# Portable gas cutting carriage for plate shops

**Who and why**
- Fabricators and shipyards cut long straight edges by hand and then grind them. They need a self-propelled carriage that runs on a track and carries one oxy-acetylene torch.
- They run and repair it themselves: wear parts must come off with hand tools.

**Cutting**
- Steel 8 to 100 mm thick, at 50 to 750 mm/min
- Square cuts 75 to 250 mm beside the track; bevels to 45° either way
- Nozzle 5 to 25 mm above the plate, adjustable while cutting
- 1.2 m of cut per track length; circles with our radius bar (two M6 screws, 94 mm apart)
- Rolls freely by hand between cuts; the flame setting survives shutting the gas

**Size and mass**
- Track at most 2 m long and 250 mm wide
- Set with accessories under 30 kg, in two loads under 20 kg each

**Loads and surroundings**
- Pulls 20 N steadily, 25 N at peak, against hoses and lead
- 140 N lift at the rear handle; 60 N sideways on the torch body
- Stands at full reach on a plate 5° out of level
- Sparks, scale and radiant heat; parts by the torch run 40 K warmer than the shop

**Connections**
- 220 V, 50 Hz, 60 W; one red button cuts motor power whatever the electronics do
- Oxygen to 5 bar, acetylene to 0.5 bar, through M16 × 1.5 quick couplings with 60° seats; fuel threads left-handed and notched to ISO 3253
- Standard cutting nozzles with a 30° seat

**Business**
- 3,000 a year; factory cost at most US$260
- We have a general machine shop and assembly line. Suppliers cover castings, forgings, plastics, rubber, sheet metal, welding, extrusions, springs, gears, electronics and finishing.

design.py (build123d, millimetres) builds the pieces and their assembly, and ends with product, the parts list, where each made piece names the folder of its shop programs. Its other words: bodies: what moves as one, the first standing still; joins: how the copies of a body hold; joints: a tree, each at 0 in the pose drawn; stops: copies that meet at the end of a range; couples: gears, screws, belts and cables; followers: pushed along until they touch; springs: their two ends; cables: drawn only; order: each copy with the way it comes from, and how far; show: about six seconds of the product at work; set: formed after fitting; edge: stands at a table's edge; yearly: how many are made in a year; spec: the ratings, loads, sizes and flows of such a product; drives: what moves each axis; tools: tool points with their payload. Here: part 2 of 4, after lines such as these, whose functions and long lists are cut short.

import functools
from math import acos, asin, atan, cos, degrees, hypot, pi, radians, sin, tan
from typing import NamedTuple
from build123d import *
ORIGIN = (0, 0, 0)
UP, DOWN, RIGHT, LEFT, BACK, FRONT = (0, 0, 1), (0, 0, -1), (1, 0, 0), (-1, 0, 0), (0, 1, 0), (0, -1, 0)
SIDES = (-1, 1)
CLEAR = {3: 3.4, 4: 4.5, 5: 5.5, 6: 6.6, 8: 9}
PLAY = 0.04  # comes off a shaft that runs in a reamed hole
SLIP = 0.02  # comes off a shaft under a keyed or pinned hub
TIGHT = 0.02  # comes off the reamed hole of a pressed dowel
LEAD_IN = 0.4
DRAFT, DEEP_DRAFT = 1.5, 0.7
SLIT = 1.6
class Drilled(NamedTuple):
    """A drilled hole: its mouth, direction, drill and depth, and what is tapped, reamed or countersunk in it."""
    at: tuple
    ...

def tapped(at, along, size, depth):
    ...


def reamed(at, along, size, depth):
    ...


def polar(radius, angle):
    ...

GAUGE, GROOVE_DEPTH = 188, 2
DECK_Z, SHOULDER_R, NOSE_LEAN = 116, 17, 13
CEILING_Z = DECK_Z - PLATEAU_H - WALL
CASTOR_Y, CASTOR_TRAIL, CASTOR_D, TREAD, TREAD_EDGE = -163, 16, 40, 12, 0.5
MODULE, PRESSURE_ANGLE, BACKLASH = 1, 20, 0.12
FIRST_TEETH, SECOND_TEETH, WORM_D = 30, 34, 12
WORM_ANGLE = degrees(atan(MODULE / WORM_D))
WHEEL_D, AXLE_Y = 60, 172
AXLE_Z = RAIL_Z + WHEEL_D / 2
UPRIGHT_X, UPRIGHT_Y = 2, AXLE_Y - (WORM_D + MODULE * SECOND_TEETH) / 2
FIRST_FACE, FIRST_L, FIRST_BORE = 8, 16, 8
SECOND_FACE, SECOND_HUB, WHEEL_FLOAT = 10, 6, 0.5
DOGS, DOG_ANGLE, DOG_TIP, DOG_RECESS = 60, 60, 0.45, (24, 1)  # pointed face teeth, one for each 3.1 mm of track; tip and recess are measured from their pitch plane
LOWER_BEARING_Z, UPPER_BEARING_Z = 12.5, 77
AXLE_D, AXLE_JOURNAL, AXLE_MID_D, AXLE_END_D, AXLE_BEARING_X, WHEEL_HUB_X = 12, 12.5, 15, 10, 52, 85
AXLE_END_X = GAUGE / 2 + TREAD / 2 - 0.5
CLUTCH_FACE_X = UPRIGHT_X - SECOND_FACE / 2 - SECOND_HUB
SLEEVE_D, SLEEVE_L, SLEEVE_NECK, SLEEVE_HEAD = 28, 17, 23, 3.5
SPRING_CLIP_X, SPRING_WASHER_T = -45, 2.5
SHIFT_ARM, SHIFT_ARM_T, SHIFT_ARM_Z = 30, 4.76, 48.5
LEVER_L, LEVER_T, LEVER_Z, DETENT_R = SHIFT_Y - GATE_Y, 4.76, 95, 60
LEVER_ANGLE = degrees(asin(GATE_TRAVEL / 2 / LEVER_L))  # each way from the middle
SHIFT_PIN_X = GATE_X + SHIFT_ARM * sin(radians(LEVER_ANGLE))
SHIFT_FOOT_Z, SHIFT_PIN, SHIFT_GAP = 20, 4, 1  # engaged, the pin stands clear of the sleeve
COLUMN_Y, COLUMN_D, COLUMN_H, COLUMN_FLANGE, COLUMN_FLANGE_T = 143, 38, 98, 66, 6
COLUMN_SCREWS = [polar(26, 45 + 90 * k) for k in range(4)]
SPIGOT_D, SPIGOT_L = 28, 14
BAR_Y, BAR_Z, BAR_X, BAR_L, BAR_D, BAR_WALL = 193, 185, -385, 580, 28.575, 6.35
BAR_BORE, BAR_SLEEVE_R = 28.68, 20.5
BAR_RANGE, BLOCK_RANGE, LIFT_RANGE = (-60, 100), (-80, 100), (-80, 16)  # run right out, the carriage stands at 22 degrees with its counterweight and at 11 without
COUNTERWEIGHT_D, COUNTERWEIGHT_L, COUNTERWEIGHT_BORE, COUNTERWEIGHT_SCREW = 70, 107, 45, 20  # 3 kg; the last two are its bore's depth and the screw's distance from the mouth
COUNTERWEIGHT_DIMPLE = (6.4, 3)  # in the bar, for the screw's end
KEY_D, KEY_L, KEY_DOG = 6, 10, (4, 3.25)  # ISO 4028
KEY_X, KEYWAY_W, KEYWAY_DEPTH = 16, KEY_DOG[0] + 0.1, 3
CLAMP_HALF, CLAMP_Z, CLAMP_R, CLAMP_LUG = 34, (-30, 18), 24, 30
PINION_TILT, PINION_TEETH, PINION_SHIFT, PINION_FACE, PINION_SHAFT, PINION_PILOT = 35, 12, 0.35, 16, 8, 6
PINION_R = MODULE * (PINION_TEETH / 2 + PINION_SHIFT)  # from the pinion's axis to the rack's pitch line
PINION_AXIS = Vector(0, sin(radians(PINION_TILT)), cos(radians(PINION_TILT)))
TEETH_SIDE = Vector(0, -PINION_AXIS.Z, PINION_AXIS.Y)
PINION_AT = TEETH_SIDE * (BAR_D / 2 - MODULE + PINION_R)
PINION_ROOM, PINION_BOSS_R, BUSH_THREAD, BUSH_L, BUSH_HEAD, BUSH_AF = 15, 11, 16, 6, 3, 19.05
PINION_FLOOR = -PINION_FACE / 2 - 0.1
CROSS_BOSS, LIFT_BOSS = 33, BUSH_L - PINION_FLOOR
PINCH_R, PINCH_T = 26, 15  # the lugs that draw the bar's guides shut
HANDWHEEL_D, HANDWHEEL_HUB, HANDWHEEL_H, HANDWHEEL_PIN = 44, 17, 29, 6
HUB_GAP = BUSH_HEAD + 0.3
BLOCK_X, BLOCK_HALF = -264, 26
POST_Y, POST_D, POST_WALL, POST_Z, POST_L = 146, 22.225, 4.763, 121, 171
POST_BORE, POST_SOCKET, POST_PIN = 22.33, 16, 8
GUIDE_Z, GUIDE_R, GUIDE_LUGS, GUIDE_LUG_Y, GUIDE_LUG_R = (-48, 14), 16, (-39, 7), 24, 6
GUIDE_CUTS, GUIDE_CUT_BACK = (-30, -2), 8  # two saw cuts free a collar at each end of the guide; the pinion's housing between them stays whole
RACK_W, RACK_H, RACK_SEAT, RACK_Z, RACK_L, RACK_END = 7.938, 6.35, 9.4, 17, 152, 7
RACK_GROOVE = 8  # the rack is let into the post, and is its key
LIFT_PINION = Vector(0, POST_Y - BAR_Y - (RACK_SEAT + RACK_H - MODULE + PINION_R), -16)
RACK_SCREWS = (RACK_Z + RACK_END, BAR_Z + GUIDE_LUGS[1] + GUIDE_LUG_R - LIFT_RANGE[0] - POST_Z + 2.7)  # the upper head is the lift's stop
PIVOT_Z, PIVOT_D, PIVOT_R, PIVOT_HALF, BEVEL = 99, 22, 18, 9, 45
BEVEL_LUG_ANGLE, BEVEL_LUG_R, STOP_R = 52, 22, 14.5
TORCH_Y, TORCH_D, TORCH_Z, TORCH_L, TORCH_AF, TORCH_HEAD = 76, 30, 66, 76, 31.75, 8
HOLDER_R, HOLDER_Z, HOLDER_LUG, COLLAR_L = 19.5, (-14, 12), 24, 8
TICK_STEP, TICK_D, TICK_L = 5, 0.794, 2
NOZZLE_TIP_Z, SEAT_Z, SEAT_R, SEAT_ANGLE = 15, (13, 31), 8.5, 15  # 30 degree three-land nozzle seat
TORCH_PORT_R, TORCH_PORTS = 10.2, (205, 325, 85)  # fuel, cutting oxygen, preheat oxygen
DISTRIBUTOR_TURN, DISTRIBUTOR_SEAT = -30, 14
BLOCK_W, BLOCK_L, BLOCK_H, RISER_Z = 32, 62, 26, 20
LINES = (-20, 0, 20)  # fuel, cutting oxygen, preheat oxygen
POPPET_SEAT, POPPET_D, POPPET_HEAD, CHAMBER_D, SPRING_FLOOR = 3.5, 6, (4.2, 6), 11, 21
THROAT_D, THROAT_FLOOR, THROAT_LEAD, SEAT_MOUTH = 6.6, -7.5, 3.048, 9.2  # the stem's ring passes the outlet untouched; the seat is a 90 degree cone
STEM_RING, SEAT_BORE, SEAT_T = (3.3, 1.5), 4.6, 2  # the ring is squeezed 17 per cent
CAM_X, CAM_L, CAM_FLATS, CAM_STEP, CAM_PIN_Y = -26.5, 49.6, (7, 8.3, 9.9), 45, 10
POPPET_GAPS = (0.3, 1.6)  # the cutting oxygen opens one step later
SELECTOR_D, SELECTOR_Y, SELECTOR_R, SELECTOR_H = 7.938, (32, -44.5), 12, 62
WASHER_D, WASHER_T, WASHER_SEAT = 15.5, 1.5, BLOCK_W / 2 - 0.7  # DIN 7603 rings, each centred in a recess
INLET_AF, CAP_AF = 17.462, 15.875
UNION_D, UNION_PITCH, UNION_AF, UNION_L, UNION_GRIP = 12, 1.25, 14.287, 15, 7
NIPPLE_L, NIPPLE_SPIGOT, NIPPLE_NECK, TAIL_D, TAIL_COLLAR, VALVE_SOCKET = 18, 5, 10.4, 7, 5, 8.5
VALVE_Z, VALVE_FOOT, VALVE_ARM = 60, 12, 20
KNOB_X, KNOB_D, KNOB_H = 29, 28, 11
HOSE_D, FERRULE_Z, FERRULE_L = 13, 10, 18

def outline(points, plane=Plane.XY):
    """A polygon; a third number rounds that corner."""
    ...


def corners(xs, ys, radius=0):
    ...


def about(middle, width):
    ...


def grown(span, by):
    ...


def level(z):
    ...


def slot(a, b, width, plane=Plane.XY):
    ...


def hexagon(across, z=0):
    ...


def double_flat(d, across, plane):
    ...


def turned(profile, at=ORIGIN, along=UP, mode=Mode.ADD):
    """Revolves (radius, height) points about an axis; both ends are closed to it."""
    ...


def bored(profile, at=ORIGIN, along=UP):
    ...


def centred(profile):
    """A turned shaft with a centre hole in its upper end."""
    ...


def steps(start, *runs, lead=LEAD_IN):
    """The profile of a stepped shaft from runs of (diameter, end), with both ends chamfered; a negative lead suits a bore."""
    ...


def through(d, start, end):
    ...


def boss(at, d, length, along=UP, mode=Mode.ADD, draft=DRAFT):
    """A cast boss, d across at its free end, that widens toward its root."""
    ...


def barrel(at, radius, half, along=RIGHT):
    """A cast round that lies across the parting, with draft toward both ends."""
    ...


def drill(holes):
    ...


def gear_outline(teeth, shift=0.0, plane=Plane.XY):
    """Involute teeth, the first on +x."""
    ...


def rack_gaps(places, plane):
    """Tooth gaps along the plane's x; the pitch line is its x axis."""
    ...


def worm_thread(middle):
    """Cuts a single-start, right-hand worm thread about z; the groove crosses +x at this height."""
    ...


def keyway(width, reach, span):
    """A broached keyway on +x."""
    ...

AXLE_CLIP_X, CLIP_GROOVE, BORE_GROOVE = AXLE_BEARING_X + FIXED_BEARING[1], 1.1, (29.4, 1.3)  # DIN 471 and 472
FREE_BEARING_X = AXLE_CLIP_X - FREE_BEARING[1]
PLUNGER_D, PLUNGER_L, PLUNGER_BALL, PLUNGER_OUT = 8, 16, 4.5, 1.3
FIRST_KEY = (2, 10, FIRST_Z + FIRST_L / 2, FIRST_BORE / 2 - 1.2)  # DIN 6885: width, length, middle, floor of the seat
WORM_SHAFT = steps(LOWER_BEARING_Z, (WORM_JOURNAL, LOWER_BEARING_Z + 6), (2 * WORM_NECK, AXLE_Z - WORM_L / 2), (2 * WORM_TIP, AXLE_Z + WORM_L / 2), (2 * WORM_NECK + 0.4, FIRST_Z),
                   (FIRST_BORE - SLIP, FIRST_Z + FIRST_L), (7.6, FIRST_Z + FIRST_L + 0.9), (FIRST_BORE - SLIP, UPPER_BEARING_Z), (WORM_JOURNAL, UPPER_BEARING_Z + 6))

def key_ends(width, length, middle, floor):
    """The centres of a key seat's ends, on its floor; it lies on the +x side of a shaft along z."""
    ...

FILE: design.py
def key_seat(width, length, middle, floor):
    extrude(slot(*[end[1:] for end in key_ends(width, length, middle, floor)], width, Plane.YZ.offset(floor)), 2 * width, mode=Mode.SUBTRACT)


def make_worm_shaft():
    with BuildPart() as shaft:
        centred(WORM_SHAFT)
        worm_thread(AXLE_Z)
        key_seat(*FIRST_KEY)
    return shaft.part


def tip_d(teeth):
    return MODULE * (teeth + 2)


def clutch_bore(d, start, pitch_z):
    """A bore that opens into the recess inside the face teeth."""
    floor = pitch_z - DOG_RECESS[1]
    return [*through(d, start, floor), *steps(floor, (DOG_RECESS[0], pitch_z + DOG_TIP), lead=0)]


def dog_root(radius):
    """How far a gap's root lies under the pitch plane: all flanks run to the middle, so they bear along their length."""
    return pi * radius / DOGS / 2 / tan(radians(DOG_ANGLE / 2))


def dog_gaps(pitch_z, first):
    """Cuts the face teeth; the first gap lies at this angle."""
    inner, outer = (Vector(r, 0, pitch_z - dog_root(r)) for r in grown((DOG_RECESS[0] / 2, SLEEVE_D / 2), 0.3))
    depth = pitch_z + DOG_TIP + 0.02 - outer.Z
    half = depth * tan(radians(DOG_ANGLE / 2))
    gap = extrude(outline([(0, 0), (half, depth), (-half, depth)], Plane(inner, BACK, outer - inner)), (outer - inner).length, mode=Mode.PRIVATE)
    for start in range(2):
        add([gap.rotate(Axis.Z, first + 360 * k / DOGS) for k in range(start, DOGS, 2)], mode=Mode.SUBTRACT)


FIRST_WHEEL = steps(-FIRST_FACE / 2, (tip_d(FIRST_TEETH), FIRST_FACE / 2), (16, FIRST_L - FIRST_FACE / 2), lead=0)
FIRST_WHEEL_BORE, FIRST_KEYWAY = steps(-FIRST_FACE / 2, (FIRST_BORE, FIRST_L - FIRST_FACE / 2), lead=-0.3), (2.02, FIRST_BORE / 2 + 1)
SECOND_END = SECOND_FACE / 2 + SECOND_HUB
SECOND_WHEEL = steps(-SECOND_FACE / 2, (tip_d(SECOND_TEETH), SECOND_FACE / 2), (SLEEVE_D, SECOND_END + DOG_TIP), lead=0)
SECOND_WHEEL_BORE = clutch_bore(AXLE_JOURNAL, -SECOND_FACE / 2, SECOND_END)


def worm_wheel(teeth, face, blank, bore):
    """Right-hand teeth at the worm's lead angle; the middle of the face is z = 0."""
    twist = degrees(face * tan(radians(WORM_ANGLE)) / (MODULE * teeth / 2))  # hobbed straight across, with no throat
    with BuildPart() as wheel:
        loft([gear_outline(teeth, plane=level(side * face / 2).rotated((0, 0, side * twist / 2))) for side in SIDES], ruled=True)
        turned(blank[2:])
        bored(bore)
    return wheel.part


def make_first_worm_wheel():
    with BuildPart() as wheel:
        add(worm_wheel(FIRST_TEETH, FIRST_FACE, FIRST_WHEEL, FIRST_WHEEL_BORE))
        keyway(*FIRST_KEYWAY, (-FIRST_L, FIRST_L))
    return wheel.part


def make_second_worm_wheel():
    with BuildPart() as wheel:
        add(worm_wheel(SECOND_TEETH, SECOND_FACE, SECOND_WHEEL, SECOND_WHEEL_BORE))
        dog_gaps(SECOND_END, 0)
    return wheel.part


BEARING_FIT = AXLE_D + 0.005  # k5
AXLE_SHOULDER_X = CLUTCH_FACE_X + DOG_RECESS[1] - WHEEL_FLOAT
AXLE = steps(-AXLE_END_X, (AXLE_END_D - SLIP, -WHEEL_HUB_X), (AXLE_D - PLAY, -AXLE_CLIP_X - CLIP_GROOVE), (11.5, -AXLE_CLIP_X), (BEARING_FIT, -AXLE_BEARING_X), (AXLE_MID_D - PLAY, SPRING_CLIP_X - CLIP_GROOVE),
             (14.3, SPRING_CLIP_X), (AXLE_MID_D - PLAY, AXLE_SHOULDER_X), (AXLE_JOURNAL - PLAY, FREE_BEARING_X), (BEARING_FIT, AXLE_CLIP_X), (11.5, AXLE_CLIP_X + CLIP_GROOVE), (AXLE_D - PLAY, WHEEL_HUB_X),
             (AXLE_END_D - SLIP, AXLE_END_X))
SLEEVE_KEY = (5, 16, CLUTCH_FACE_X - 10.5, AXLE_MID_D / 2 - 3)
WHEEL_KEYS = [(3, 10, side * (WHEEL_HUB_X + 7), AXLE_END_D / 2 - 1.8) for side in SIDES]
AXLE_THREADS = [tapped((0, 0, side * AXLE_END_X), (0, 0, -side), 4, 10) for side in SIDES]


def make_axle():
    with BuildPart() as axle:
        turned(AXLE)
        for key in (SLEEVE_KEY, *WHEEL_KEYS):
            key_seat(*key)
        drill(AXLE_THREADS)
    return axle.part


AXLE_SPACER, AXLE_SPACER_BORE = steps(UPRIGHT_X + SECOND_FACE / 2, (16.5, FREE_BEARING_X)), AXLE_JOURNAL + 0.1


def make_axle_spacer():
    with BuildPart() as spacer:
        turned(AXLE_SPACER)
        bored(steps(0, (AXLE_SPACER_BORE, FREE_BEARING_X), lead=0))
    return spacer.part


SHIFT_GROOVE = (SHIFT_PIN_X - SHIFT_PIN / 2 - SHIFT_GAP, CLUTCH_FACE_X - SLEEVE_HEAD)
DOG_SLEEVE = steps(CLUTCH_FACE_X - SLEEVE_L, (SLEEVE_D, SHIFT_GROOVE[0]), (SLEEVE_NECK, SHIFT_GROOVE[1]), (SLEEVE_D, CLUTCH_FACE_X + DOG_TIP), lead=0.3)
DOG_SLEEVE_BORE, SLEEVE_KEYWAY = clutch_bore(AXLE_MID_D, DOG_SLEEVE[0][1], CLUTCH_FACE_X), (5.08, AXLE_MID_D / 2 + 2.3)


def make_dog_sleeve():
    with BuildPart() as sleeve:
        turned(DOG_SLEEVE)
        bored(DOG_SLEEVE_BORE)
        keyway(*SLEEVE_KEYWAY, (DOG_SLEEVE[0][1], DOG_SLEEVE[-1][1]))
        dog_gaps(CLUTCH_FACE_X, 180 / DOGS)
    return sleeve.part


DRIVE_WHEEL = [(11, WHEEL_HUB_X - GAUGE / 2), (11, -TREAD / 2), *steps(-TREAD / 2, (WHEEL_D, TREAD / 2), lead=TREAD_EDGE)]  # the tread is knurled; drawn plain
DRIVE_WHEEL_BORE, WHEEL_KEYWAY = through(AXLE_END_D, DRIVE_WHEEL[0][1], TREAD / 2), (3.02, AXLE_END_D / 2 + 1.4)


def make_drive_wheel():
    with BuildPart() as wheel:
        turned(DRIVE_WHEEL)
        bored(DRIVE_WHEEL_BORE)
        keyway(*WHEEL_KEYWAY, (-TREAD, TREAD))
    return wheel.part


SHIFT_SHAFT_D, ARM_FLATS, LEVER_FLATS = 12.4, 10, 6
SHIFT_FLATS = [(ARM_FLATS, SHIFT_ARM_Z, SHIFT_ARM_T), (LEVER_FLATS, LEVER_Z, LEVER_T)]  # across, from, length: parallel pairs clock the arm to the lever
CLUTCH_SHAFT = steps(SHIFT_FOOT_Z - 6, (8 - 0.06, SHIFT_FOOT_Z + 0.4), (SHIFT_SHAFT_D, SHIFT_ARM_Z + SHIFT_ARM_T), (9.6, UPPER_BEARING_Z - 0.1), (8 - 0.06, LEVER_Z + LEVER_T - 0.3),
                     (3.8, LEVER_Z + LEVER_T + 1), (5, LEVER_Z + LEVER_T + 8.6), lead=0.6)
CLUTCH_ARM = [(-11, 8.4, 8), (-5.5, -SHIFT_ARM - 5.5, 5), (5.5, -SHIFT_ARM - 5.5, 5), (11, 8.4, 8)]
CLUTCH_ARM_HOLES = [reamed((0, -SHIFT_ARM, SHIFT_ARM_T), DOWN, SHIFT_PIN - TIGHT, SHIFT_ARM_T + 1)]
CLUTCH_LEVER = [(-10, 10, 9), (-10, -DETENT_R - 15, 20), (-7, -LEVER_L - 7, 6), (7, -LEVER_L - 7, 6), (10, -DETENT_R - 15, 20), (10, 10, 9)]
DETENTS, DETENT_D = [polar(DETENT_R, -90 + side * LEVER_ANGLE) for side in SIDES], 0.8 * PLUNGER_BALL
KNOB_Z = DECK_Z + 3
KNOB_STEM_L = KNOB_Z - LEVER_Z
KNOB_COLLAR_D, KNOB_COLLAR_GAP = 15.5, 0.3  # runs under the deck on both sides of the slot, and keeps the lever down on its detent
KNOB_STEM = steps(0, (5, LEVER_T), (KNOB_COLLAR_D, CEILING_Z - KNOB_COLLAR_GAP - LEVER_Z), (7.5, KNOB_STEM_L), (4.6, KNOB_STEM_L + 1.6), (6, KNOB_STEM_L + 10), lead=0.7)


def make_clutch_shaft():
    with BuildPart() as shaft:
        centred(CLUTCH_SHAFT)
        for across, z, length in SHIFT_FLATS:
            for side in SIDES:
                extrude(outline(corners(about(side * across, across), about(0, SHIFT_SHAFT_D)), level(z)), length, mode=Mode.SUBTRACT)
    return shaft.part


def clutch_arm_flat():
    with BuildSketch() as flat:
        add(outline(CLUTCH_ARM))
        add(double_flat(SHIFT_SHAFT_D + 0.1, ARM_FLATS + 0.1, Plane.XY), mode=Mode.SUBTRACT)
    return flat.sketch


def make_clutch_arm():
    with BuildPart() as arm:
        extrude(clutch_arm_flat(), SHIFT_ARM_T)
        drill(CLUTCH_ARM_HOLES)
    return arm.part


def clutch_lever_flat():
    with BuildSketch() as flat:
        add(outline(CLUTCH_LEVER))
        add(double_flat(8.1, LEVER_FLATS + 0.2, Plane.XY), mode=Mode.SUBTRACT)
        with Locations((0, -LEVER_L)):
            Circle(5.2 / 2, mode=Mode.SUBTRACT)
        with Locations(*DETENTS):
            Circle(DETENT_D / 2, mode=Mode.SUBTRACT)
    return flat.sketch


def make_clutch_lever():
    with BuildPart() as lever:
        extrude(clutch_lever_flat(), LEVER_T)
    return lever.part


def make_knob_stem():
    with BuildPart() as stem:
        turned(KNOB_STEM)
    return stem.part


# ---------------------------------------------------------------- column, slides and bevel head

COLUMN = [(COLUMN_FLANGE / 2 - 0.5, 0), (COLUMN_FLANGE / 2, 0.5), (COLUMN_FLANGE / 2, COLUMN_FLANGE_T - 0.5), (COLUMN_FLANGE / 2 - 0.5, COLUMN_FLANGE_T),
          ((COLUMN_D - 0.05) / 2 + 1, COLUMN_FLANGE_T), ((COLUMN_D - 0.05) / 2, COLUMN_FLANGE_T + 1), ((COLUMN_D - 0.05) / 2, COLUMN_H - 0.8), (COLUMN_D / 2 - 0.8, COLUMN_H)]
COLUMN_CORE = [(15.3, 0), (13.2, COLUMN_H)]
COLUMN_SOCKET = [(SPIGOT_D / 2, COLUMN_H - SPIGOT_L - 2), (SPIGOT_D / 2, COLUMN_H - 0.5), (SPIGOT_D / 2 + 0.5, COLUMN_H)]
COLUMN_SET_Z = COLUMN_H - 5
COLUMN_HOLES = [*[Drilled((x, y, 0), UP, CLEAR[6], COLUMN_FLANGE_T + 1) for x, y in COLUMN_SCREWS], tapped((0, -COLUMN_D / 2, COLUMN_SET_Z), BACK, 5, 8)]


def make_column():
    with BuildPart() as column:
        turned(COLUMN)
        bored(COLUMN_CORE)
        bored(COLUMN_SOCKET)
        drill(COLUMN_HOLES)
    return column.part


def bar_guide(half):
    """The cast sleeve round the cross bar, with its pinch lug and the boss of its pinion."""
    barrel(ORIGIN, BAR_SLEEVE_R, half)
    lug = outline(corners((12, PINCH_R + 6), about(0, PINCH_T + 1.6), 2), Plane(ORIGIN, -TEETH_SIDE, RIGHT))
    extrude(lug, half - 2, both=True, taper=1)
    turned([(PINION_BOSS_R, -19, 6), (PINION_BOSS_R, CROSS_BOSS)], PINION_AT, PINION_AXIS)


def pinion_seat(top):
    return [(0, PINION_FLOOR - 8), (PINION_PILOT / 2 - 0.1, PINION_FLOOR - 6.3), *steps(PINION_FLOOR - 5.7, (PINION_PILOT, PINION_FLOOR), (PINION_ROOM, top - BUSH_L - 2), (BUSH_THREAD, top), lead=0)]


def pinch_points(half):
    """Where the two pinch screws bear on a bar guide."""
    return [Vector(side * (half - 9), 0, 0) - TEETH_SIDE * PINCH_R + PINION_AXIS * PINCH_T / 2 for side in SIDES]


def pinch_holes(at, along, size, width):
    """Clear through the near lug and tapped through the far one."""
    return [tapped(tuple(at), tuple(along), size, width + 2.5), Drilled(tuple(at), tuple(along), CLEAR[size], width / 2 - SLIT / 2 + 0.1)]


def bar_guide_holes(half):
    key = tapped(tuple(Vector(KEY_X, 0, 0) - PINION_AXIS * (BAR_SLEEVE_R + 0.6)), tuple(PINION_AXIS), KEY_D, 9.5)
    return [key, *[hole for at in pinch_points(half) for hole in pinch_holes(at, -PINION_AXIS, 5, PINCH_T)]]


SPOT_D = 11.5


def machine_bar_guide(half):
    bored(through(BAR_BORE, -half, half), ORIGIN, RIGHT)
    bored(pinion_seat(CROSS_BOSS), PINION_AT, PINION_AXIS)
    extrude(outline(corners((0, 2 * PINCH_R), about(0, SLIT)), Plane(ORIGIN, -TEETH_SIDE, RIGHT)), half, both=True, mode=Mode.SUBTRACT)
    for at in pinch_points(half):
        bored(steps(0, (SPOT_D, 20), lead=0), at, PINION_AXIS)


def clamp_lug(y, z, root, radius, half):
    """A cast lug, round about a screw along x, that runs back to y = root."""
    extrude(slot((y, z), (root, z), 2 * radius, Plane.YZ), half, both=True, taper=DRAFT)


def front_slit(y, span):
    extrude(outline(corners((y - 50, y), span), Plane.YZ), SLIT / 2, both=True, mode=Mode.SUBTRACT)


CLAMP_Y = COLUMN_Y - BAR_Y
CLAMP_BOLT, CLAMP_LUG_HALF = Vector(0, CLAMP_Y - CLAMP_LUG, 2), 10
COLUMN_CLAMP_HOLES = [*bar_guide_holes(CLAMP_HALF), *pinch_holes(CLAMP_BOLT + (CLAMP_LUG_HALF, 0, 0), LEFT, 8, 2 * CLAMP_LUG_HALF)]  # the bolt is fast in the left lug


def column_clamp_casting():
    """The bar's axis is x."""
    with BuildPart() as casting:
        bar_guide(CLAMP_HALF)
        turned([(CLAMP_R, CLAMP_Z[0]), (CLAMP_R, CLAMP_Z[1])], (0, CLAMP_Y, 0))
        extrude(outline(corners((CLAMP_Y + 15, -10), (-17, 6), 2), Plane.YZ), 4, both=True, taper=DRAFT)
        clamp_lug(CLAMP_BOLT.Y, CLAMP_BOLT.Z, CLAMP_Y - 15, 9, CLAMP_LUG_HALF)
    return casting.part


def make_column_clamp():
    with BuildPart() as clamp:
        add(column_clamp_casting())
        machine_bar_guide(CLAMP_HALF)
        bored(through(COLUMN_D, *CLAMP_Z), (0, CLAMP_Y, 0))
        front_slit(CLAMP_Y, CLAMP_Z)
        drill(COLUMN_CLAMP_HOLES)
    return clamp.part


CLAMP_NUT, CLAMP_HANDLE_AT = steps(0, (14, 24), lead=1), 19.5
CLAMP_NUT_THREAD = tapped(ORIGIN, UP, 8, 10.8)
CLAMP_NUT_HOLES = [reamed((7, 0, CLAMP_HANDLE_AT), LEFT, 5, 15)]
CLAMP_HANDLE = [(2.1, -6.5), (2.515, -6), (2.515, 7), (3, 7), (4.5, 23), (4.5, 25), (3, 27)]  # it turns right round under the gas couplings


def make_clamp_nut():
    with BuildPart() as nut:
        turned(CLAMP_NUT)
        drill([CLAMP_NUT_THREAD, *CLAMP_NUT_HOLES])
    return nut.part


def make_clamp_handle():
    with BuildPart() as handle:
        turned(CLAMP_HANDLE)
    return handle.part


RACK_PITCH = pi * MODULE
BAR_GAPS = [k * RACK_PITCH for k in range(round((BAR_X + 8) / RACK_PITCH), round((BAR_X + BAR_L - 6) / RACK_PITCH))]
BAR_KEYWAYS = [(KEY_X - BAR_RANGE[1], KEY_X - BAR_RANGE[0]), (BLOCK_X + KEY_X + BLOCK_RANGE[0], BLOCK_X + KEY_X + BLOCK_RANGE[1])]  # their ends are the stops
BAR, BAR_INSIDE = steps(BAR_X, (BAR_D, BAR_X + BAR_L), lead=1), through(BAR_D - 2 * BAR_WALL, BAR_X, BAR_X + BAR_L)


def make_cross_bar():
    """Along x, teeth up; x = 0 is at the column."""
    with BuildPart() as bar:
        turned(BAR, ORIGIN, RIGHT)
        bored(BAR_INSIDE, ORIGIN, RIGHT)
        extrude(rack_gaps(BAR_GAPS, Plane((0, 0, BAR_D / 2 - MODULE), RIGHT, FRONT)), BAR_D / 2, both=True, mode=Mode.SUBTRACT)
        for start, end in BAR_KEYWAYS:
            extrude(slot((start, 0), (end, 0), KEYWAY_W, Plane.XZ.offset(BAR_D / 2 - KEYWAY_DEPTH)), 2 * KEYWAY_DEPTH, mode=Mode.SUBTRACT)
        bored(steps(0, COUNTERWEIGHT_DIMPLE, lead=0), (BAR_X + BAR_L - COUNTERWEIGHT_BORE + COUNTERWEIGHT_SCREW, BAR_D / 2, 0), FRONT)
    return bar.part


def make_counterweight():
    """It slides onto the bar's inner end; the mouth of its bore is z = 0."""
    with BuildPart() as weight:
        turned(steps(0, (COUNTERWEIGHT_D, COUNTERWEIGHT_L), lead=2))
        bored([(BAR_BORE / 2 + LEAD_IN, 0), (BAR_BORE / 2, LEAD_IN), (BAR_BORE / 2, COUNTERWEIGHT_BORE)])
        drill([tapped((COUNTERWEIGHT_D / 2, 0, COUNTERWEIGHT_SCREW), LEFT, 6, 21)])
    return weight.part


GUIDE_Y = POST_Y - BAR_Y
GUIDE_LUG_HALF, RACK_WAY = 8, (RACK_W + 0.16, RACK_SEAT + RACK_H + 0.5)
COLLARS = [(GUIDE_Z[0], GUIDE_CUTS[0]), (GUIDE_CUTS[1], GUIDE_Z[1])]
RACK_RELIEF, RELIEF_R = (9.6, 17), 2.4  # in the collars, which close on the post and never on the rack
# Three disc springs under each collar's screw press with 150 N: the post drags with about 60 N against the torch's 14 N, and with 30 N when 40 K warmer
DISC_SPRING, DISC_FITTED, DISCS, GUIDE_WASHER_T = (4.2, 8, 0.4, 0.6), 0.5, 3, 0.8  # DIN 2093 A 8: bore, outside, thickness, free height
GUIDE_SCREWS = [Vector(-GUIDE_LUG_HALF, GUIDE_Y - GUIDE_LUG_Y, z) for z in GUIDE_LUGS]
SLIDE_BLOCK_HOLES = [*bar_guide_holes(BLOCK_HALF), *[hole for at in GUIDE_SCREWS for hole in pinch_holes(at, RIGHT, 4, 2 * GUIDE_LUG_HALF)]]


def slide_block_casting():
    """The bar's axis is x."""
    with BuildPart() as casting:
        bar_guide(BLOCK_HALF)
        turned([(GUIDE_R, GUIDE_Z[0]), (GUIDE_R, GUIDE_Z[1])], (0, GUIDE_Y, 0))
        extrude(outline(corners((GUIDE_Y + 8, -10), (-17, 10), 2), Plane.YZ), 7, both=True, taper=DRAFT)
        for at in GUIDE_SCREWS:
            clamp_lug(at.Y, at.Z, GUIDE_Y - 6, GUIDE_LUG_R, GUIDE_LUG_HALF)
        turned([(PINION_BOSS_R - 0.2, -18, 3), (PINION_BOSS_R + 0.3, 0), (PINION_BOSS_R - 0.1, LIFT_BOSS)], LIFT_PINION, LEFT)
    return casting.part


def make_slide_block():
    with BuildPart() as block:
        add(slide_block_casting())
        machine_bar_guide(BLOCK_HALF)
        bored(through(POST_BORE, *GUIDE_Z), (0, GUIDE_Y, 0))
        extrude(outline(corners(about(0, RACK_WAY[0]), (GUIDE_Y - RACK_WAY[1], GUIDE_Y)), level(GUIDE_Z[0])), GUIDE_Z[1] - GUIDE_Z[0], mode=Mode.SUBTRACT)
        bored(pinion_seat(LIFT_BOSS), LIFT_PINION, LEFT)
        relief = corners(about(0, RACK_RELIEF[0]), (GUIDE_Y - RACK_RELIEF[1], GUIDE_Y), RELIEF_R)
        for cut, (low, high) in zip(GUIDE_CUTS, COLLARS):
            extrude(outline(corners(about(0, 3 * GUIDE_R), (GUIDE_Y - 2 * GUIDE_R, GUIDE_Y + GUIDE_CUT_BACK)), level(cut)), SLIT / 2, both=True, mode=Mode.SUBTRACT)
            extrude(outline(relief, level(low)), high - low, mode=Mode.SUBTRACT)
            front_slit(GUIDE_Y, (low, high))
        drill(SLIDE_BLOCK_HOLES)
    return block.part


def pinion_blank(top):
    """A pinion on its shaft, for a boss that ends at this height; the long one has a collar under the bush."""
    shaft = PINION_SHAFT - PLAY
    collar = [(shaft, top - BUSH_L - 3), (10, top - BUSH_L - 0.1)] if top > LIFT_BOSS else []
    return steps(PINION_FLOOR - 5, (PINION_PILOT - PLAY, -PINION_FACE / 2), (2 * (PINION_R + MODULE), PINION_FACE / 2), *collar, (shaft, top + HUB_GAP + 2 * HANDWHEEL_PIN))


def pinion_holes(top):
    return [Drilled((PINION_SHAFT / 2, 0, top + HUB_GAP + HANDWHEEL_PIN), LEFT, 3, PINION_SHAFT + 1)]


def pinion(top):
    with BuildPart() as gaps:
        Cylinder(PINION_ROOM, PINION_FACE)
        extrude(gear_outline(PINION_TEETH, PINION_SHIFT), PINION_FACE / 2, both=True, mode=Mode.SUBTRACT)
    with BuildPart() as shaft:
        centred(pinion_blank(top))
        add(gaps.part, mode=Mode.SUBTRACT)
        drill(pinion_holes(top))
    return shaft.part


def make_cross_pinion():
    return pinion(CROSS_BOSS)


def make_lift_pinion():
    return pinion(LIFT_BOSS)


def hex_head(across, start, end):
    """The turned outline over a hexagon, with its corners chamfered."""
    flat, corner = across / 2 - 0.2, across / 2 / cos(pi / 6) + 0.1
    drop = (corner - flat) * tan(pi / 6)
    return [(flat, start), (corner, start + drop), (corner, end - drop), (flat, end)]


def from_hex_bar(across, profile, bore):
    with BuildPart() as piece:
        turned(profile)
        extrude(hexagon(across, profile[0][1]), profile[-1][1] - profile[0][1], mode=Mode.INTERSECT)
        bored(bore)
    return piece.part


PINION_BUSH = [(BUSH_THREAD / 2 - 0.7, -BUSH_L), *steps(0.7 - BUSH_L, (BUSH_THREAD, -1.6), (BUSH_THREAD - 1.5, 0), lead=0), *hex_head(BUSH_AF, 0, BUSH_HEAD)]
PINION_BUSH_BORE = [*through(PINION_SHAFT, -BUSH_L, BUSH_HEAD)[:2], (PINION_SHAFT / 2, BUSH_HEAD)]


def make_pinion_bush():
    return from_hex_bar(BUSH_AF, PINION_BUSH, PINION_BUSH_BORE)


def fluted(d, count, flute_r, depth, z):
    """A grip's outline: a circle with round flutes."""
    with BuildSketch(level(z)) as sketch:
        Circle(d / 2)
        with PolarLocations(d / 2 + flute_r - depth, count):
            Circle(flute_r, mode=Mode.SUBTRACT)
    return sketch.sketch


def handwheel_forms():
    """The outside of the cup, and the ring-shaped room under it."""
    rim, top = HANDWHEEL_D / 2, HANDWHEEL_H
    with BuildPart() as cup:
        extrude(fluted(HANDWHEEL_D, 6, 9, 1.6, HANDWHEEL_HUB), top - HANDWHEEL_HUB, taper=2)
        turned([(rim + 1, HANDWHEEL_HUB), (rim + 1, top - 4), (rim - 2.5, top - 1, 4), (8, top - 0.1)], mode=Mode.INTERSECT)
        boss(ORIGIN, 13, HANDWHEEL_HUB)
    with BuildPart() as room:
        root = 6.5 + HANDWHEEL_HUB * tan(radians(DRAFT))
        revolve(outline([(root, HANDWHEEL_HUB), (rim - 4, HANDWHEEL_HUB), (rim - 4.5, top - 3.2, 1.5), (root + 0.5, top - 2.8, 1.5)], Plane.XZ), Axis.Z)
    return cup.part, room.part


HANDWHEEL_HOLES = [Drilled((7, 0, HANDWHEEL_PIN), LEFT, 3, 15), reamed(ORIGIN, UP, PINION_SHAFT, 2 * HANDWHEEL_PIN + 9)._replace(countersink=PINION_SHAFT + 0.8)]


def make_handwheel():
    cup, room = handwheel_forms()
    with BuildPart() as wheel:
        add(cup)
        add(room, mode=Mode.SUBTRACT)
        drill(HANDWHEEL_HOLES)
    return wheel.part


POST_HOLES = [*[tapped((0, -RACK_SEAT, z), BACK, 3, 4.5) for z in RACK_SCREWS], Drilled((POST_D / 2, 0, POST_PIN), LEFT, 4, POST_D + 1)]
POST_SOCKET_BORE = [(POST_SOCKET / 2 + 0.25 + LEAD_IN, 0), (POST_SOCKET / 2 + 0.25, LEAD_IN), (POST_SOCKET / 2 + 0.25, 2 * POST_PIN + 1), (POST_D / 2 - POST_WALL, 2 * POST_PIN + 1)]
POST_MOUTH = [(POST_D / 2 - POST_WALL, POST_L - 6), (POST_SOCKET / 2, POST_L - 6), *through(POST_SOCKET, 0, POST_L)[2:]]


def make_lift_post():
    with BuildPart() as post:
        turned(steps(0, (POST_D, POST_L)))
        Hole(POST_D / 2 - POST_WALL)
        bored(POST_SOCKET_BORE)
        bored(POST_MOUTH)
        extrude(outline(corners(about(0, RACK_GROOVE), (-POST_D, -RACK_SEAT))), POST_L, mode=Mode.SUBTRACT)
        drill(POST_HOLES)
    return post.part


LIFT_MESH = BAR_Z + LIFT_PINION.Z - POST_Z
RACK_GAPS = [LIFT_MESH + k * RACK_PITCH for k in range(-6, 29)]
RACK_HOLES = [Drilled((0, -RACK_SEAT - RACK_H, z), BACK, 3.2, RACK_H + 1, countersink=sink) for z, sink in zip(RACK_SCREWS, (6.8, 0))]


def make_lift_rack():
    """In the post's frame."""
    with BuildPart() as rack:
        extrude(outline(corners(about(0, RACK_W), (-RACK_SEAT - RACK_H, -RACK_SEAT)), level(RACK_Z)), RACK_L)
        extrude(rack_gaps(RACK_GAPS, Plane((0, MODULE - RACK_SEAT - RACK_H, 0), UP, RIGHT)), RACK_W, both=True, mode=Mode.SUBTRACT)
        drill(RACK_HOLES)
    return rack.part


BEVEL_LUG_WAY = Vector(-sin(radians(BEVEL_LUG_ANGLE)), 0, -cos(radians(BEVEL_LUG_ANGLE)))
BEVEL_SCREW_WAY = Vector(BEVEL_LUG_WAY.Z, 0, -BEVEL_LUG_WAY.X)
BEVEL_LUG_T, BEVEL_SPOT_D = 16, 13.5
BEVEL_SCREW = BEVEL_LUG_WAY * (BEVEL_LUG_R + 2) + BEVEL_SCREW_WAY * BEVEL_LUG_T / 2
BRACKET_SEAT = POST_Z - PIVOT_Z
BRACKET_SPIGOT = POST_SOCKET + 0.5 - PLAY
STOP_PIN, STOP_PIN_IN, STOP_SLOT, STOP_DEPTH = 4, 6.3, 4.763, 4.2
STOP_ARC = BEVEL - degrees((STOP_SLOT - STOP_PIN) / 2 / STOP_R)
BRACKET_HOLES = [*pinch_holes(BEVEL_SCREW, -BEVEL_SCREW_WAY, 6, BEVEL_LUG_T), Drilled((BRACKET_SPIGOT / 2, 0, BRACKET_SEAT + POST_PIN), LEFT, 4, POST_SOCKET + 2)]


def bevel_bracket_casting(stock=0.0):
    """The pivot's axis is y."""
    with BuildPart() as casting:
        barrel(ORIGIN, PIVOT_R, PIVOT_HALF, BACK)
        top = BRACKET_SEAT + 2 * POST_PIN
        spigot = [(BRACKET_SPIGOT / 2 + 2 * stock, BRACKET_SEAT), (BRACKET_SPIGOT / 2 + stock, top - 0.5), (BRACKET_SPIGOT / 2 + stock - 0.5, top)]
        turned([(7.5, 10), (7.5, BRACKET_SEAT - 3.4), (12.5, BRACKET_SEAT - 3), (12.5, BRACKET_SEAT), *spigot])
        extrude(outline(corners((10, BEVEL_LUG_R + 9), about(0, BEVEL_LUG_T + 0.8), 2), Plane(ORIGIN, BEVEL_LUG_WAY, BACK)), 7, both=True, taper=DRAFT)
        extrude(slot((PIVOT_R - 1, 0), (2 * BEVEL_LUG_R, 0), SLIT + 0.6, Plane(ORIGIN, BEVEL_LUG_WAY, BACK)), PIVOT_HALF, both=True, taper=-2, mode=Mode.SUBTRACT)
        bored([(3.8, PIVOT_D / 2 + 4, 2), (4.8, top)])
    return casting.part


def make_bevel_bracket():
    with BuildPart() as bracket:
        add(bevel_bracket_casting())
        bored(through(PIVOT_D, -PIVOT_HALF, PIVOT_HALF), ORIGIN, BACK)
        extrude(outline(corners((0, 2 * BEVEL_LUG_R), about(0, SLIT)), Plane(ORIGIN, BEVEL_LUG_WAY, BACK)), PIVOT_HALF, both=True, mode=Mode.SUBTRACT)
        bored(steps(0, (BEVEL_SPOT_D, 20), lead=0), BEVEL_SCREW, BEVEL_SCREW_WAY)
        with BuildSketch(Plane.XZ.offset(PIVOT_HALF)):  # the slot whose ends stop the swing
            SlotArc(Edge.make_circle(STOP_R, start_angle=-STOP_ARC, end_angle=STOP_ARC), STOP_SLOT)
        extrude(amount=-STOP_DEPTH, mode=Mode.SUBTRACT)
        bored(steps(0, (TICK_D, TICK_L), lead=0), (-PIVOT_R, -PIVOT_HALF, 0), BACK)  # the scale's index
        drill(BRACKET_HOLES)
    return bracket.part


HOLDER_Y = TORCH_Y - POST_Y
HOLDER_END = PIVOT_HALF + 3
HOLDER_PIVOT = [(PIVOT_R, -PIVOT_HALF - COLLAR_L), (PIVOT_R, -PIVOT_HALF), *steps(-PIVOT_HALF, (PIVOT_D - 0.05, PIVOT_HALF + 0.05), (21, PIVOT_HALF + 1.35), (PIVOT_D - 0.05, HOLDER_END - LEAD_IN), lead=0),
                (PIVOT_D / 2 - LEAD_IN, HOLDER_END)]
HOLDER_CORE = [(6.8, HOLDER_Y + 20, 3), (8.2, HOLDER_END + 1)]
HOLDER_LUG_HALF = 9
HOLDER_SCREW = Vector(-HOLDER_LUG_HALF, HOLDER_Y - HOLDER_LUG, -1)
HOLDER_HOLES = [*pinch_holes(HOLDER_SCREW, RIGHT, 5, 2 * HOLDER_LUG_HALF), reamed((STOP_R, -PIVOT_HALF, 0), FRONT, STOP_PIN - TIGHT, STOP_PIN_IN + 0.2)]
TICKS = [polar(PIVOT_R, 180 + angle) for angle in range(-BEVEL, BEVEL + 1, TICK_STEP)]  # x, z


def torch_holder_casting(stock=0.0):
    """The pivot's axis is y."""
    with BuildPart() as casting:
        low, high = HOLDER_Z
        turned([(HOLDER_R, low), (HOLDER_R, high - 5), (HOLDER_R + 1.3, high - 4), (HOLDER_R + 1.3, high)], (0, HOLDER_Y, 0))
        collar = -PIVOT_HALF - COLLAR_L
        neck = [(11.5, HOLDER_Y + 10), (11.5, collar - 15, 4), (14.5, collar - 10, 3), (14.5, collar - 0.35), (PIVOT_R + stock, collar + stock / 10)]
        turned([*neck, (PIVOT_R + stock, stock - PIVOT_HALF), (PIVOT_D / 2 + stock, 2 * stock - PIVOT_HALF), (PIVOT_D / 2 + stock, HOLDER_END + stock)] if stock else neck + HOLDER_PIVOT[1:], ORIGIN, BACK)
        clamp_lug(HOLDER_SCREW.Y, HOLDER_SCREW.Z, HOLDER_Y - 8, 8, HOLDER_LUG_HALF)
    return casting.part


def make_torch_holder():
    with BuildPart() as holder:
        add(torch_holder_casting())
        bored(HOLDER_CORE, ORIGIN, BACK)
        bored(through(TORCH_D, *HOLDER_Z), (0, HOLDER_Y, 0))
        front_slit(HOLDER_Y, HOLDER_Z)
        with BuildSketch(Plane.XZ.offset(PIVOT_HALF)):
            with Locations(*TICKS):
                Circle(TICK_D / 2)
        extrude(amount=TICK_L, mode=Mode.SUBTRACT)
        drill(HOLDER_HOLES)
    return holder.part


# ---------------------------------------------------------------- torch and distributor

def seat_r(z):
    return SEAT_R - (z - SEAT_Z[0]) * tan(radians(SEAT_ANGLE))


TORCH = [(11.5, 0), (12.5, 0.6), (14.4, 3.5), (TORCH_D / 2 - 0.03, 6.5), (TORCH_D / 2 - 0.03, TORCH_L - TORCH_HEAD), *hex_head(TORCH_AF, TORCH_L - TORCH_HEAD, TORCH_L)]
NUT_THREAD, NUT_PITCH, NUT_DEPTH, NOZZLE_FLANGE_Z = 20, 1.5, 10, 8
TORCH_SEAT = [((NUT_THREAD - NUT_PITCH) / 2, 0), ((NUT_THREAD - NUT_PITCH) / 2, SEAT_Z[0]), *[(seat_r(z), z) for z in SEAT_Z]]
TORCH_GALLERIES = [(20.5, 16.5, 19.65), (12.6, 23.5, 26.65)]  # fuel and preheat oxygen: diameter, from, to
TORCH_WAYS = [(4.5, 10.8, 18), (4, 3.8, 37), (4.5, 7.7, 25.5)]  # drill, and radius and height of its end; 2.2 of brass parts the fuel from the oxygen gallery
TORCH_CENTRE = Drilled(ORIGIN, UP, 6.5, 42)


def torch_passage(angle, d, end_r, end_z):
    """From the floor of a port down to its gallery."""
    top, end = Vector(*polar(TORCH_PORT_R, angle), TORCH_L - 2), Vector(*polar(end_r, angle), end_z)
    return Drilled(tuple(top), tuple((end - top).normalized()), d, (end - top).length)


TORCH_HOLES = [*[Drilled((*polar(TORCH_PORT_R, angle), TORCH_L), DOWN, TAIL_D, NIPPLE_SPIGOT + 0.5) for angle in TORCH_PORTS],
               *[torch_passage(angle, *way) for angle, way in zip(TORCH_PORTS, TORCH_WAYS)]]


def make_torch_body():
    with BuildPart() as torch:
        add(from_hex_bar(TORCH_AF, TORCH, TORCH_SEAT))
        bored(steps(0, (NUT_THREAD, NUT_DEPTH), lead=0))
        for d, start, end in TORCH_GALLERIES:
            bored(steps(start, (d, end), lead=0))
        drill([TORCH_CENTRE, *TORCH_HOLES])
    return torch.part


NOZZLE_NUT_AF, NOZZLE_D = 22.225, 14.5
NOZZLE_NUT = [*hex_head(NOZZLE_NUT_AF, -8, -2), *steps(-2, (17.8, 0.5), (NUT_THREAD, NOZZLE_FLANGE_Z - 1), lead=0), (NUT_THREAD / 2 - 1, NOZZLE_FLANGE_Z)]
NOZZLE_NUT_BORE = steps(-8, (15, NOZZLE_FLANGE_Z), lead=0)


def make_nozzle_nut():
    return from_hex_bar(NOZZLE_NUT_AF, NOZZLE_NUT, NOZZLE_NUT_BORE)

def union_thread(end, d=UNION_D):
    return [(d / 2, end - 9), (d / 2, end - 0.9), (d / 2 - 0.9, end)]


def union_seat(end, bore, mouth=4.2):
    return [(bore / 2, end - (mouth - bore / 2) / tan(pi / 6)), (mouth, end)]


BRAZED, TAIL_STEM = TAIL_D - 0.1, VALVE_SOCKET - 0.1
NIPPLE = [(BRAZED / 2 - 0.3, -NIPPLE_SPIGOT), *steps(0.3 - NIPPLE_SPIGOT, (BRAZED, 0), (NIPPLE_NECK, NIPPLE_L - 9), lead=0), *union_thread(NIPPLE_L)]
NIPPLE_BORE = [(2, -NIPPLE_SPIGOT), *union_seat(NIPPLE_L, 4)]
TAIL_NOSE = [*union_seat(0, 5.6), (4.2, 1), (5.25, 2), (5.25, TAIL_COLLAR), (TAIL_STEM / 2, TAIL_COLLAR)]  # z = 0 is the mouth of the seat
VALVE_TAIL_L = VALVE_Z - VALVE_FOOT - RISER_Z - NIPPLE_L + NIPPLE_SPIGOT
VALVE_TAIL = [*TAIL_NOSE, (TAIL_STEM / 2, VALVE_TAIL_L - 0.3), (TAIL_STEM / 2 - 0.3, VALVE_TAIL_L)]
HOSE_TAIL = [*TAIL_NOSE[:-1], *steps(TAIL_COLLAR, (TAIL_STEM, FERRULE_Z), (BRAZED, 15), (6, 17), (BRAZED, 20), (6, 22), (BRAZED, 24), lead=0), (2.8, 27)]
UNION_NUT = hex_head(UNION_AF, -UNION_GRIP, UNION_L - UNION_GRIP)
UNION_TAP_END = 2.5


def nut_bore(stem):
    return steps(-UNION_GRIP, (UNION_D, UNION_TAP_END), (10.8, TAIL_COLLAR), (round(stem + 0.2, 1), UNION_L - UNION_GRIP), lead=0)


def make_nipple():
    with BuildPart() as nipple:
        turned(NIPPLE)
        bored(NIPPLE_BORE)
    return nipple.part


def make_valve_tail():
    with BuildPart() as tail:
        turned(VALVE_TAIL)
        Hole(2)
    return tail.part


def make_hose_tail():
    with BuildPart() as tail:
        turned(HOSE_TAIL)
        Hole(2)
    return tail.part


def make_union_nut():
    return from_hex_bar(UNION_AF, UNION_NUT, nut_bore(TAIL_STEM))


def notch(across, middle):
    """The floor of the groove in a hexagon's corners that marks a left-hand thread."""
    return [(across / 2 + 0.25, z) for z in about(middle, 1.1)]


def notched(piece, floor):
    (radius, start), (_, end) = floor
    with BuildPart() as marked:
        add(piece)
        revolve(outline(corners((radius, 2 * radius), (start, end)), Plane.XZ), Axis.Z, mode=Mode.SUBTRACT)
    return marked.part


NUT_NOTCH = notch(UNION_AF, UNION_L / 2 - UNION_GRIP)


def make_fuel_nut():
    return notched(make_union_nut(), NUT_NOTCH)


def make_fuel_nipple():
    """Its thread is left-handed."""
    return make_nipple()


FORGE_DRAFT = 4


def distributor_forging(stock=0.0):
    """The poppets lie along x, in the parting plane."""
    with BuildPart() as forging:
        extrude(outline(corners(about(0, BLOCK_W + 3), about(0, BLOCK_L + 2), 4)), BLOCK_H / 2, both=True, taper=FORGE_DRAFT)
        fillet(forging.edges().group_by(Axis.Z)[0] + forging.edges().group_by(Axis.Z)[-1], 2.5)
        for side in SIDES:  # ears for the selector
            extrude(outline(corners((CAM_X - 8, -10), about(side * (CAM_L / 2 + 3), 7.6), 2)), 7.5, both=True, taper=FORGE_DRAFT)
        for y in LINES:
            turned([(8, BLOCK_H / 2 - 1), (7.2, RISER_Z, 1.5)], (0, y, 0))
        end, r = -DISTRIBUTOR_SEAT - SPIGOT_L, (SPIGOT_D - 0.05) / 2
        if stock:
            turned([(r + stock, end - stock, 1.5), (r + stock + 1, -DISTRIBUTOR_SEAT - stock), (18.5, -DISTRIBUTOR_SEAT - stock, 1), (19.5, 0)])
        else:
            turned([(r - 0.5, end), (r, end + 0.5), (r, -DISTRIBUTOR_SEAT), (18.5, -DISTRIBUTOR_SEAT), (19.5, 0)])
    return forging.part


OXYGEN_WAY_X, OUTLET_X = 6.8, -1.2
PLUG_AT, PLUG_D, PLUG_L = (OXYGEN_WAY_X, BLOCK_L / 2 + 1, 0), 6, 5
PASSAGE_PLUG = [(PLUG_D / 2 - 0.5, -PLUG_L - 0.3), (PLUG_D / 2 - 0.05, 0.15 - PLUG_L), (PLUG_D / 2 - 0.05, -0.3), (PLUG_D / 2 - 0.35, 0)]  # it stands on the step and is brazed in
DISTRIBUTOR_HOLES = [
    *[Drilled((x, y, RISER_Z), DOWN, d, depth) for y in LINES for x, d, depth in ((0, TAIL_D, NIPPLE_SPIGOT + 0.5), (OUTLET_X, 4, RISER_Z - 1))],
    *[Drilled(PLUG_AT, FRONT, d, depth) for d, depth in ((4.2, BLOCK_L / 2 - 2), (PLUG_D, PLUG_L))],  # joins both oxygen chambers
    reamed((CAM_X, -BLOCK_L / 2 - 1, 0), BACK, 8.03, BLOCK_L + 3),
]
CHAMBER_THREAD, CAM_GAP = 8, CAM_L + 0.4


def make_distributor():
    with BuildPart() as block:
        add(distributor_forging())
        split(bisect_by=Plane((BLOCK_W / 2, 0, 0), z_dir=LEFT))
        extrude(outline(corners((-BLOCK_W * 2, -BLOCK_W / 2), about(0, CAM_GAP))), BLOCK_H, both=True, mode=Mode.SUBTRACT)
        for y in LINES:
            bored(steps(-BLOCK_W / 2, (POPPET_D, POPPET_SEAT), (CHAMBER_D, BLOCK_W / 2 - CHAMBER_THREAD), (UNION_D, WASHER_SEAT), (WASHER_D + 0.2, BLOCK_W / 2), lead=0), (0, y, 0), RIGHT)
            bored([(THROAT_D / 2, THROAT_FLOOR, THROAT_LEAD), (THROAT_D / 2, POPPET_SEAT - (SEAT_MOUTH - THROAT_D) / 2), (SEAT_MOUTH / 2, POPPET_SEAT)], (0, y, 0), RIGHT)
        drill(DISTRIBUTOR_HOLES)
    return block.part


def make_passage_plug():
    with BuildPart() as plug:
        turned(PASSAGE_PLUG)
    return plug.part


POPPET_SEAL, POPPET_NECK, POPPET_HEAD_D, SEAT_GROOVE = -11, -5.5, 8.6, POPPET_HEAD[0] - SEAT_T


def poppet_profile(gap):
    """The rubber seat is vulcanised into the groove between collar and head."""
    stem = POPPET_D - PLAY
    return steps(CAM_X + CAM_FLATS[0] + gap, (stem, POPPET_SEAL - 1), (3.5, POPPET_SEAL + 1), (stem, POPPET_NECK), (3.2, SEAT_GROOVE - 0.8), (stem, SEAT_GROOVE),
                 (SEAT_BORE, POPPET_HEAD[0]), (POPPET_HEAD_D, POPPET_HEAD[1]), lead=0.3)


def make_poppet_seat():
    """Its bead is drawn 0.2 into the distributor's cone."""
    with BuildPart() as seat:
        turned([((POPPET_D - PLAY) / 2, SEAT_GROOVE), (POPPET_HEAD_D / 2 - 0.1, SEAT_GROOVE + 0.3, 0.8), (POPPET_HEAD_D / 2, POPPET_HEAD[0])])
        Hole(SEAT_BORE / 2)
    return seat.part


def make_preheat_poppet():
    with BuildPart() as poppet:
        turned(poppet_profile(POPPET_GAPS[0]))
    return poppet.part


def make_cutting_poppet():
    with BuildPart() as poppet:
        turned(poppet_profile(POPPET_GAPS[1]))
    return poppet.part


PORT_START, PORT_FACE = 9.5, WASHER_SEAT + WASHER_T
# M12 x 1, of the same hand as the inlet's other thread: tightening a coupling tightens its inlet
PORT_THREAD = [(UNION_D / 2 - 0.7, PORT_START), *steps(PORT_START + 0.7, (UNION_D, PORT_FACE - 1.6), (10.5, PORT_FACE), lead=0)]
INLET_END = 35
INLET = [*PORT_THREAD, *hex_head(INLET_AF, PORT_FACE, 23), (6.8, 23), (6.8, INLET_END - 9), *union_thread(INLET_END, 16)]
SPRING_POCKET_D = 7.8
SPRING_POCKET = steps(PORT_START, (SPRING_POCKET_D, SPRING_FLOOR), lead=0)
INLET_MOUTH = (9, PORT_START + 3)  # diameter, floor: the gas passes here round the spring's end turn and the open poppet's head
INLET_BORE = [*steps(PORT_START, INLET_MOUTH, (SPRING_POCKET_D, SPRING_FLOOR), lead=0), (2.5, SPRING_FLOOR), *union_seat(INLET_END, 5, 5.8)]
CHAMBER_CAP = [*PORT_THREAD, *hex_head(CAP_AF, PORT_FACE, 24)]
INLET_NOTCH = notch(INLET_AF, 20)


def make_oxygen_inlet():
    return from_hex_bar(INLET_AF, INLET, INLET_BORE)


def make_fuel_inlet():
    return notched(make_oxygen_inlet(), INLET_NOTCH)


def make_chamber_cap():
    return from_hex_bar(CAP_AF, CHAMBER_CAP, SPRING_POCKET)


def cam_corner(k):
    """Where flat k meets the next one."""
    run = (CAM_FLATS[k + 1] - CAM_FLATS[k] * cos(radians(CAM_STEP))) / sin(radians(CAM_STEP))
    return polar(hypot(CAM_FLATS[k], run), -k * CAM_STEP - degrees(atan(run / CAM_FLATS[k])))


CAM_STOP = -BLOCK_W / 2 - CAM_X  # two noses meet the distributor at the ends of the swing
CAM_OUTLINE = [cam_corner(1), cam_corner(0), (CAM_FLATS[0], 4.5), (CAM_STOP, 7), (CAM_STOP - 0.3, 9), (-2, 9), (-7.5, 4), (-8, 0.3 - CAM_STOP), (-6.5, -CAM_STOP), (-4.5, -CAM_FLATS[2])]  # x, z
CAM_HOLES = [reamed((0, -CAM_L / 2, 0), BACK, 8, CAM_L + 1), Drilled((0, CAM_PIN_Y, 9), DOWN, 3, 20)]


def make_selector_cam():
    with BuildPart() as cam:
        extrude(outline(CAM_OUTLINE, Plane.XZ), CAM_L / 2, both=True)
        drill(CAM_HOLES)
    return cam.part


SELECTOR_HOLES = [Drilled((0, CAM_PIN_Y, SELECTOR_D / 2), DOWN, 3, SELECTOR_D + 1)]


def make_selector_lever():
    with BuildPart() as lever:
        with BuildLine() as path:
            FilletPolyline((0, SELECTOR_Y[0], 0), (0, SELECTOR_Y[1], 0), (0, SELECTOR_Y[1], SELECTOR_H), radius=SELECTOR_R)
        with BuildSketch(Plane.XZ.offset(-SELECTOR_Y[0])):
            Circle(SELECTOR_D / 2)
        sweep(path=path.wire())
        chamfer([e for face in lever.faces().filter_by(GeomType.PLANE) for e in face.edges()], 0.8)
        drill(SELECTOR_HOLES)
    return lever.part


VALVE_R, VALVE_NECK = 7, 8.4
VALVE_END = [(4.9, VALVE_NECK), (4.9, VALVE_ARM - 9), *union_thread(VALVE_ARM)]
SPINDLE_D, SPINDLE_PITCH, SPINDLE_STEM, NEEDLE_LIFT = 6, 0.75, 4.9, 3
NEEDLE_OPEN = 360 * NEEDLE_LIFT / SPINDLE_PITCH
BACK_STOP_D, BACK_STOP_X = 8, VALVE_ARM - 1.5  # a brass washer under the packing stops the opened needle
BACK_STOP, BACK_STOP_BORE, SPINDLE_SHOULDER = steps(BACK_STOP_X, (BACK_STOP_D - 0.1, VALVE_ARM), lead=0.2), SPINDLE_STEM + 0.1, BACK_STOP_X - NEEDLE_LIFT
VALVE_CHAMBER = steps(0, (5.2, 3), (SPINDLE_D, BACK_STOP_X), (BACK_STOP_D, VALVE_ARM), lead=0)
VALVE_SEAT_HOLE = Drilled(ORIGIN, LEFT, 3.4, 4)
VALVE_OUTLET = Drilled((0, 0, VALVE_ARM), DOWN, 7, VALVE_ARM - 6.5)
VALVE_WAY = 3.2  # two and a half times the area of the 2 mm nozzle that cuts 100 mm plate
VALVE_HOLES = [Drilled((0, 0, -VALVE_FOOT), UP, VALVE_SOCKET, NIPPLE_SPIGOT), Drilled((-2.55, 0, -VALVE_FOOT), UP, VALVE_WAY, VALVE_FOOT), Drilled((1.85, 0, VALVE_ARM), DOWN, VALVE_WAY, VALVE_ARM - 1)]


def valve_forging():
    """The spindle lies along x; the gas rises along z."""
    with BuildPart() as forging:
        turned([(0, -VALVE_FOOT - 1.4), (VALVE_R, -VALVE_FOOT - 0.8, 1.2), (VALVE_R, VALVE_ARM + 0.8, 1.2), (0, VALVE_ARM + 1.4)])
        Sphere(VALVE_R + 2.5)
        turned([(VALVE_R, 5), (VALVE_R, VALVE_ARM + 0.8, 1.2), (0, VALVE_ARM + 1.4)], ORIGIN, RIGHT)
    return forging.part


def make_valve_body():
    with BuildPart() as body:
        add(valve_forging())
        split(bisect_by=level(-VALVE_FOOT))
        for along in (UP, RIGHT):
            split(bisect_by=Plane(Vector(along) * VALVE_NECK, z_dir=along), keep=Keep.BOTTOM)
        for along in (UP, RIGHT):
            turned(VALVE_END, ORIGIN, along)
        bored(union_seat(VALVE_ARM, VALVE_OUTLET.d))
        bored(VALVE_CHAMBER, ORIGIN, RIGHT)
        drill([VALVE_SEAT_HOLE, VALVE_OUTLET, *VALVE_HOLES])
    return body.part


def make_fuel_valve_body():
    """The same forging, with a left-hand thread on its outlet."""
    return make_valve_body()


def make_packing_washer():
    with BuildPart() as washer:
        turned(BACK_STOP)
        bored(steps(0, (BACK_STOP_BORE, VALVE_ARM), lead=0))
    return washer.part


KNOB_SEAT, KNOB_HUB, SPINDLE_FLATS = KNOB_X + 4, 4, 4
SPINDLE = [(0.9, -2), (2.1, 1), (2.1, 5), (2.5, 5), (SPINDLE_D / 2, 5.5), (SPINDLE_D / 2, SPINDLE_SHOULDER), *steps(SPINDLE_SHOULDER, (SPINDLE_STEM, KNOB_SEAT + KNOB_HUB - 0.8), (3, KNOB_SEAT + KNOB_HUB + 0.3), (4, KNOB_SEAT + KNOB_HUB + 3.9), lead=0),
           (1.5, KNOB_SEAT + KNOB_HUB + 4.4)]
PACKING = steps(0, (10.6, TAIL_COLLAR), lead=0.3)  # its gland nut has 2 mm of take-up to squeeze it onto the stem; drawn unsqueezed


def make_valve_spindle():
    with BuildPart() as spindle:
        turned(SPINDLE)
        for side in SIDES:
            extrude(outline(corners(about(side * SPINDLE_FLATS, SPINDLE_FLATS), about(0, SPINDLE_D)), level(KNOB_SEAT)), KNOB_HUB, mode=Mode.SUBTRACT)
    return spindle.part


def make_valve_packing():
    with BuildPart() as packing:
        turned(PACKING)
        Hole(SPINDLE_STEM / 2)
    return packing.part


def make_gland_nut():
    return from_hex_bar(UNION_AF, UNION_NUT, nut_bore(SPINDLE_STEM))


def knob_forms():
    """The outside, with its dished face, and the room in it with the hole for the spindle."""
    seat, face = KNOB_SEAT - KNOB_X, KNOB_SEAT + KNOB_HUB - KNOB_X
    with BuildPart() as cup:
        extrude(fluted(KNOB_D, 8, 3.5, 1.3, 0), KNOB_H, taper=2)
        turned([(KNOB_D / 2 + 1, 0), (KNOB_D / 2 + 1, KNOB_H - 3), (KNOB_D / 2 - 2, KNOB_H), (6.4, KNOB_H, 0.8), (6, face, 0.5)], mode=Mode.INTERSECT)
    with BuildPart() as room:
        turned([(KNOB_D / 2 - 3, 0), (KNOB_D / 2 - 3.4, KNOB_H - 2.5, 0.6), (8.2, KNOB_H - 2.5, 0.6), (7.9, seat, 0.6)])
        extrude(double_flat(SPINDLE_STEM + 0.3, SPINDLE_FLATS + 0.25, level(seat)), KNOB_HUB, taper=1)
    return cup.part, room.part


def make_valve_knob():
    cup, room = knob_forms()
    with BuildPart() as knob:
        add(cup)
        add(room, mode=Mode.SUBTRACT)
    return knob.part


def ring(bore, outside, height):
    with BuildPart() as piece:
        with BuildSketch():
            Circle(outside / 2)
            Circle(bore / 2, mode=Mode.SUBTRACT)
        extrude(amount=height)
    return piece.part


def coil(spring):
    return ring(spring["outer"] - 2 * spring["wire"], spring["outer"], spring["fitted_length"])
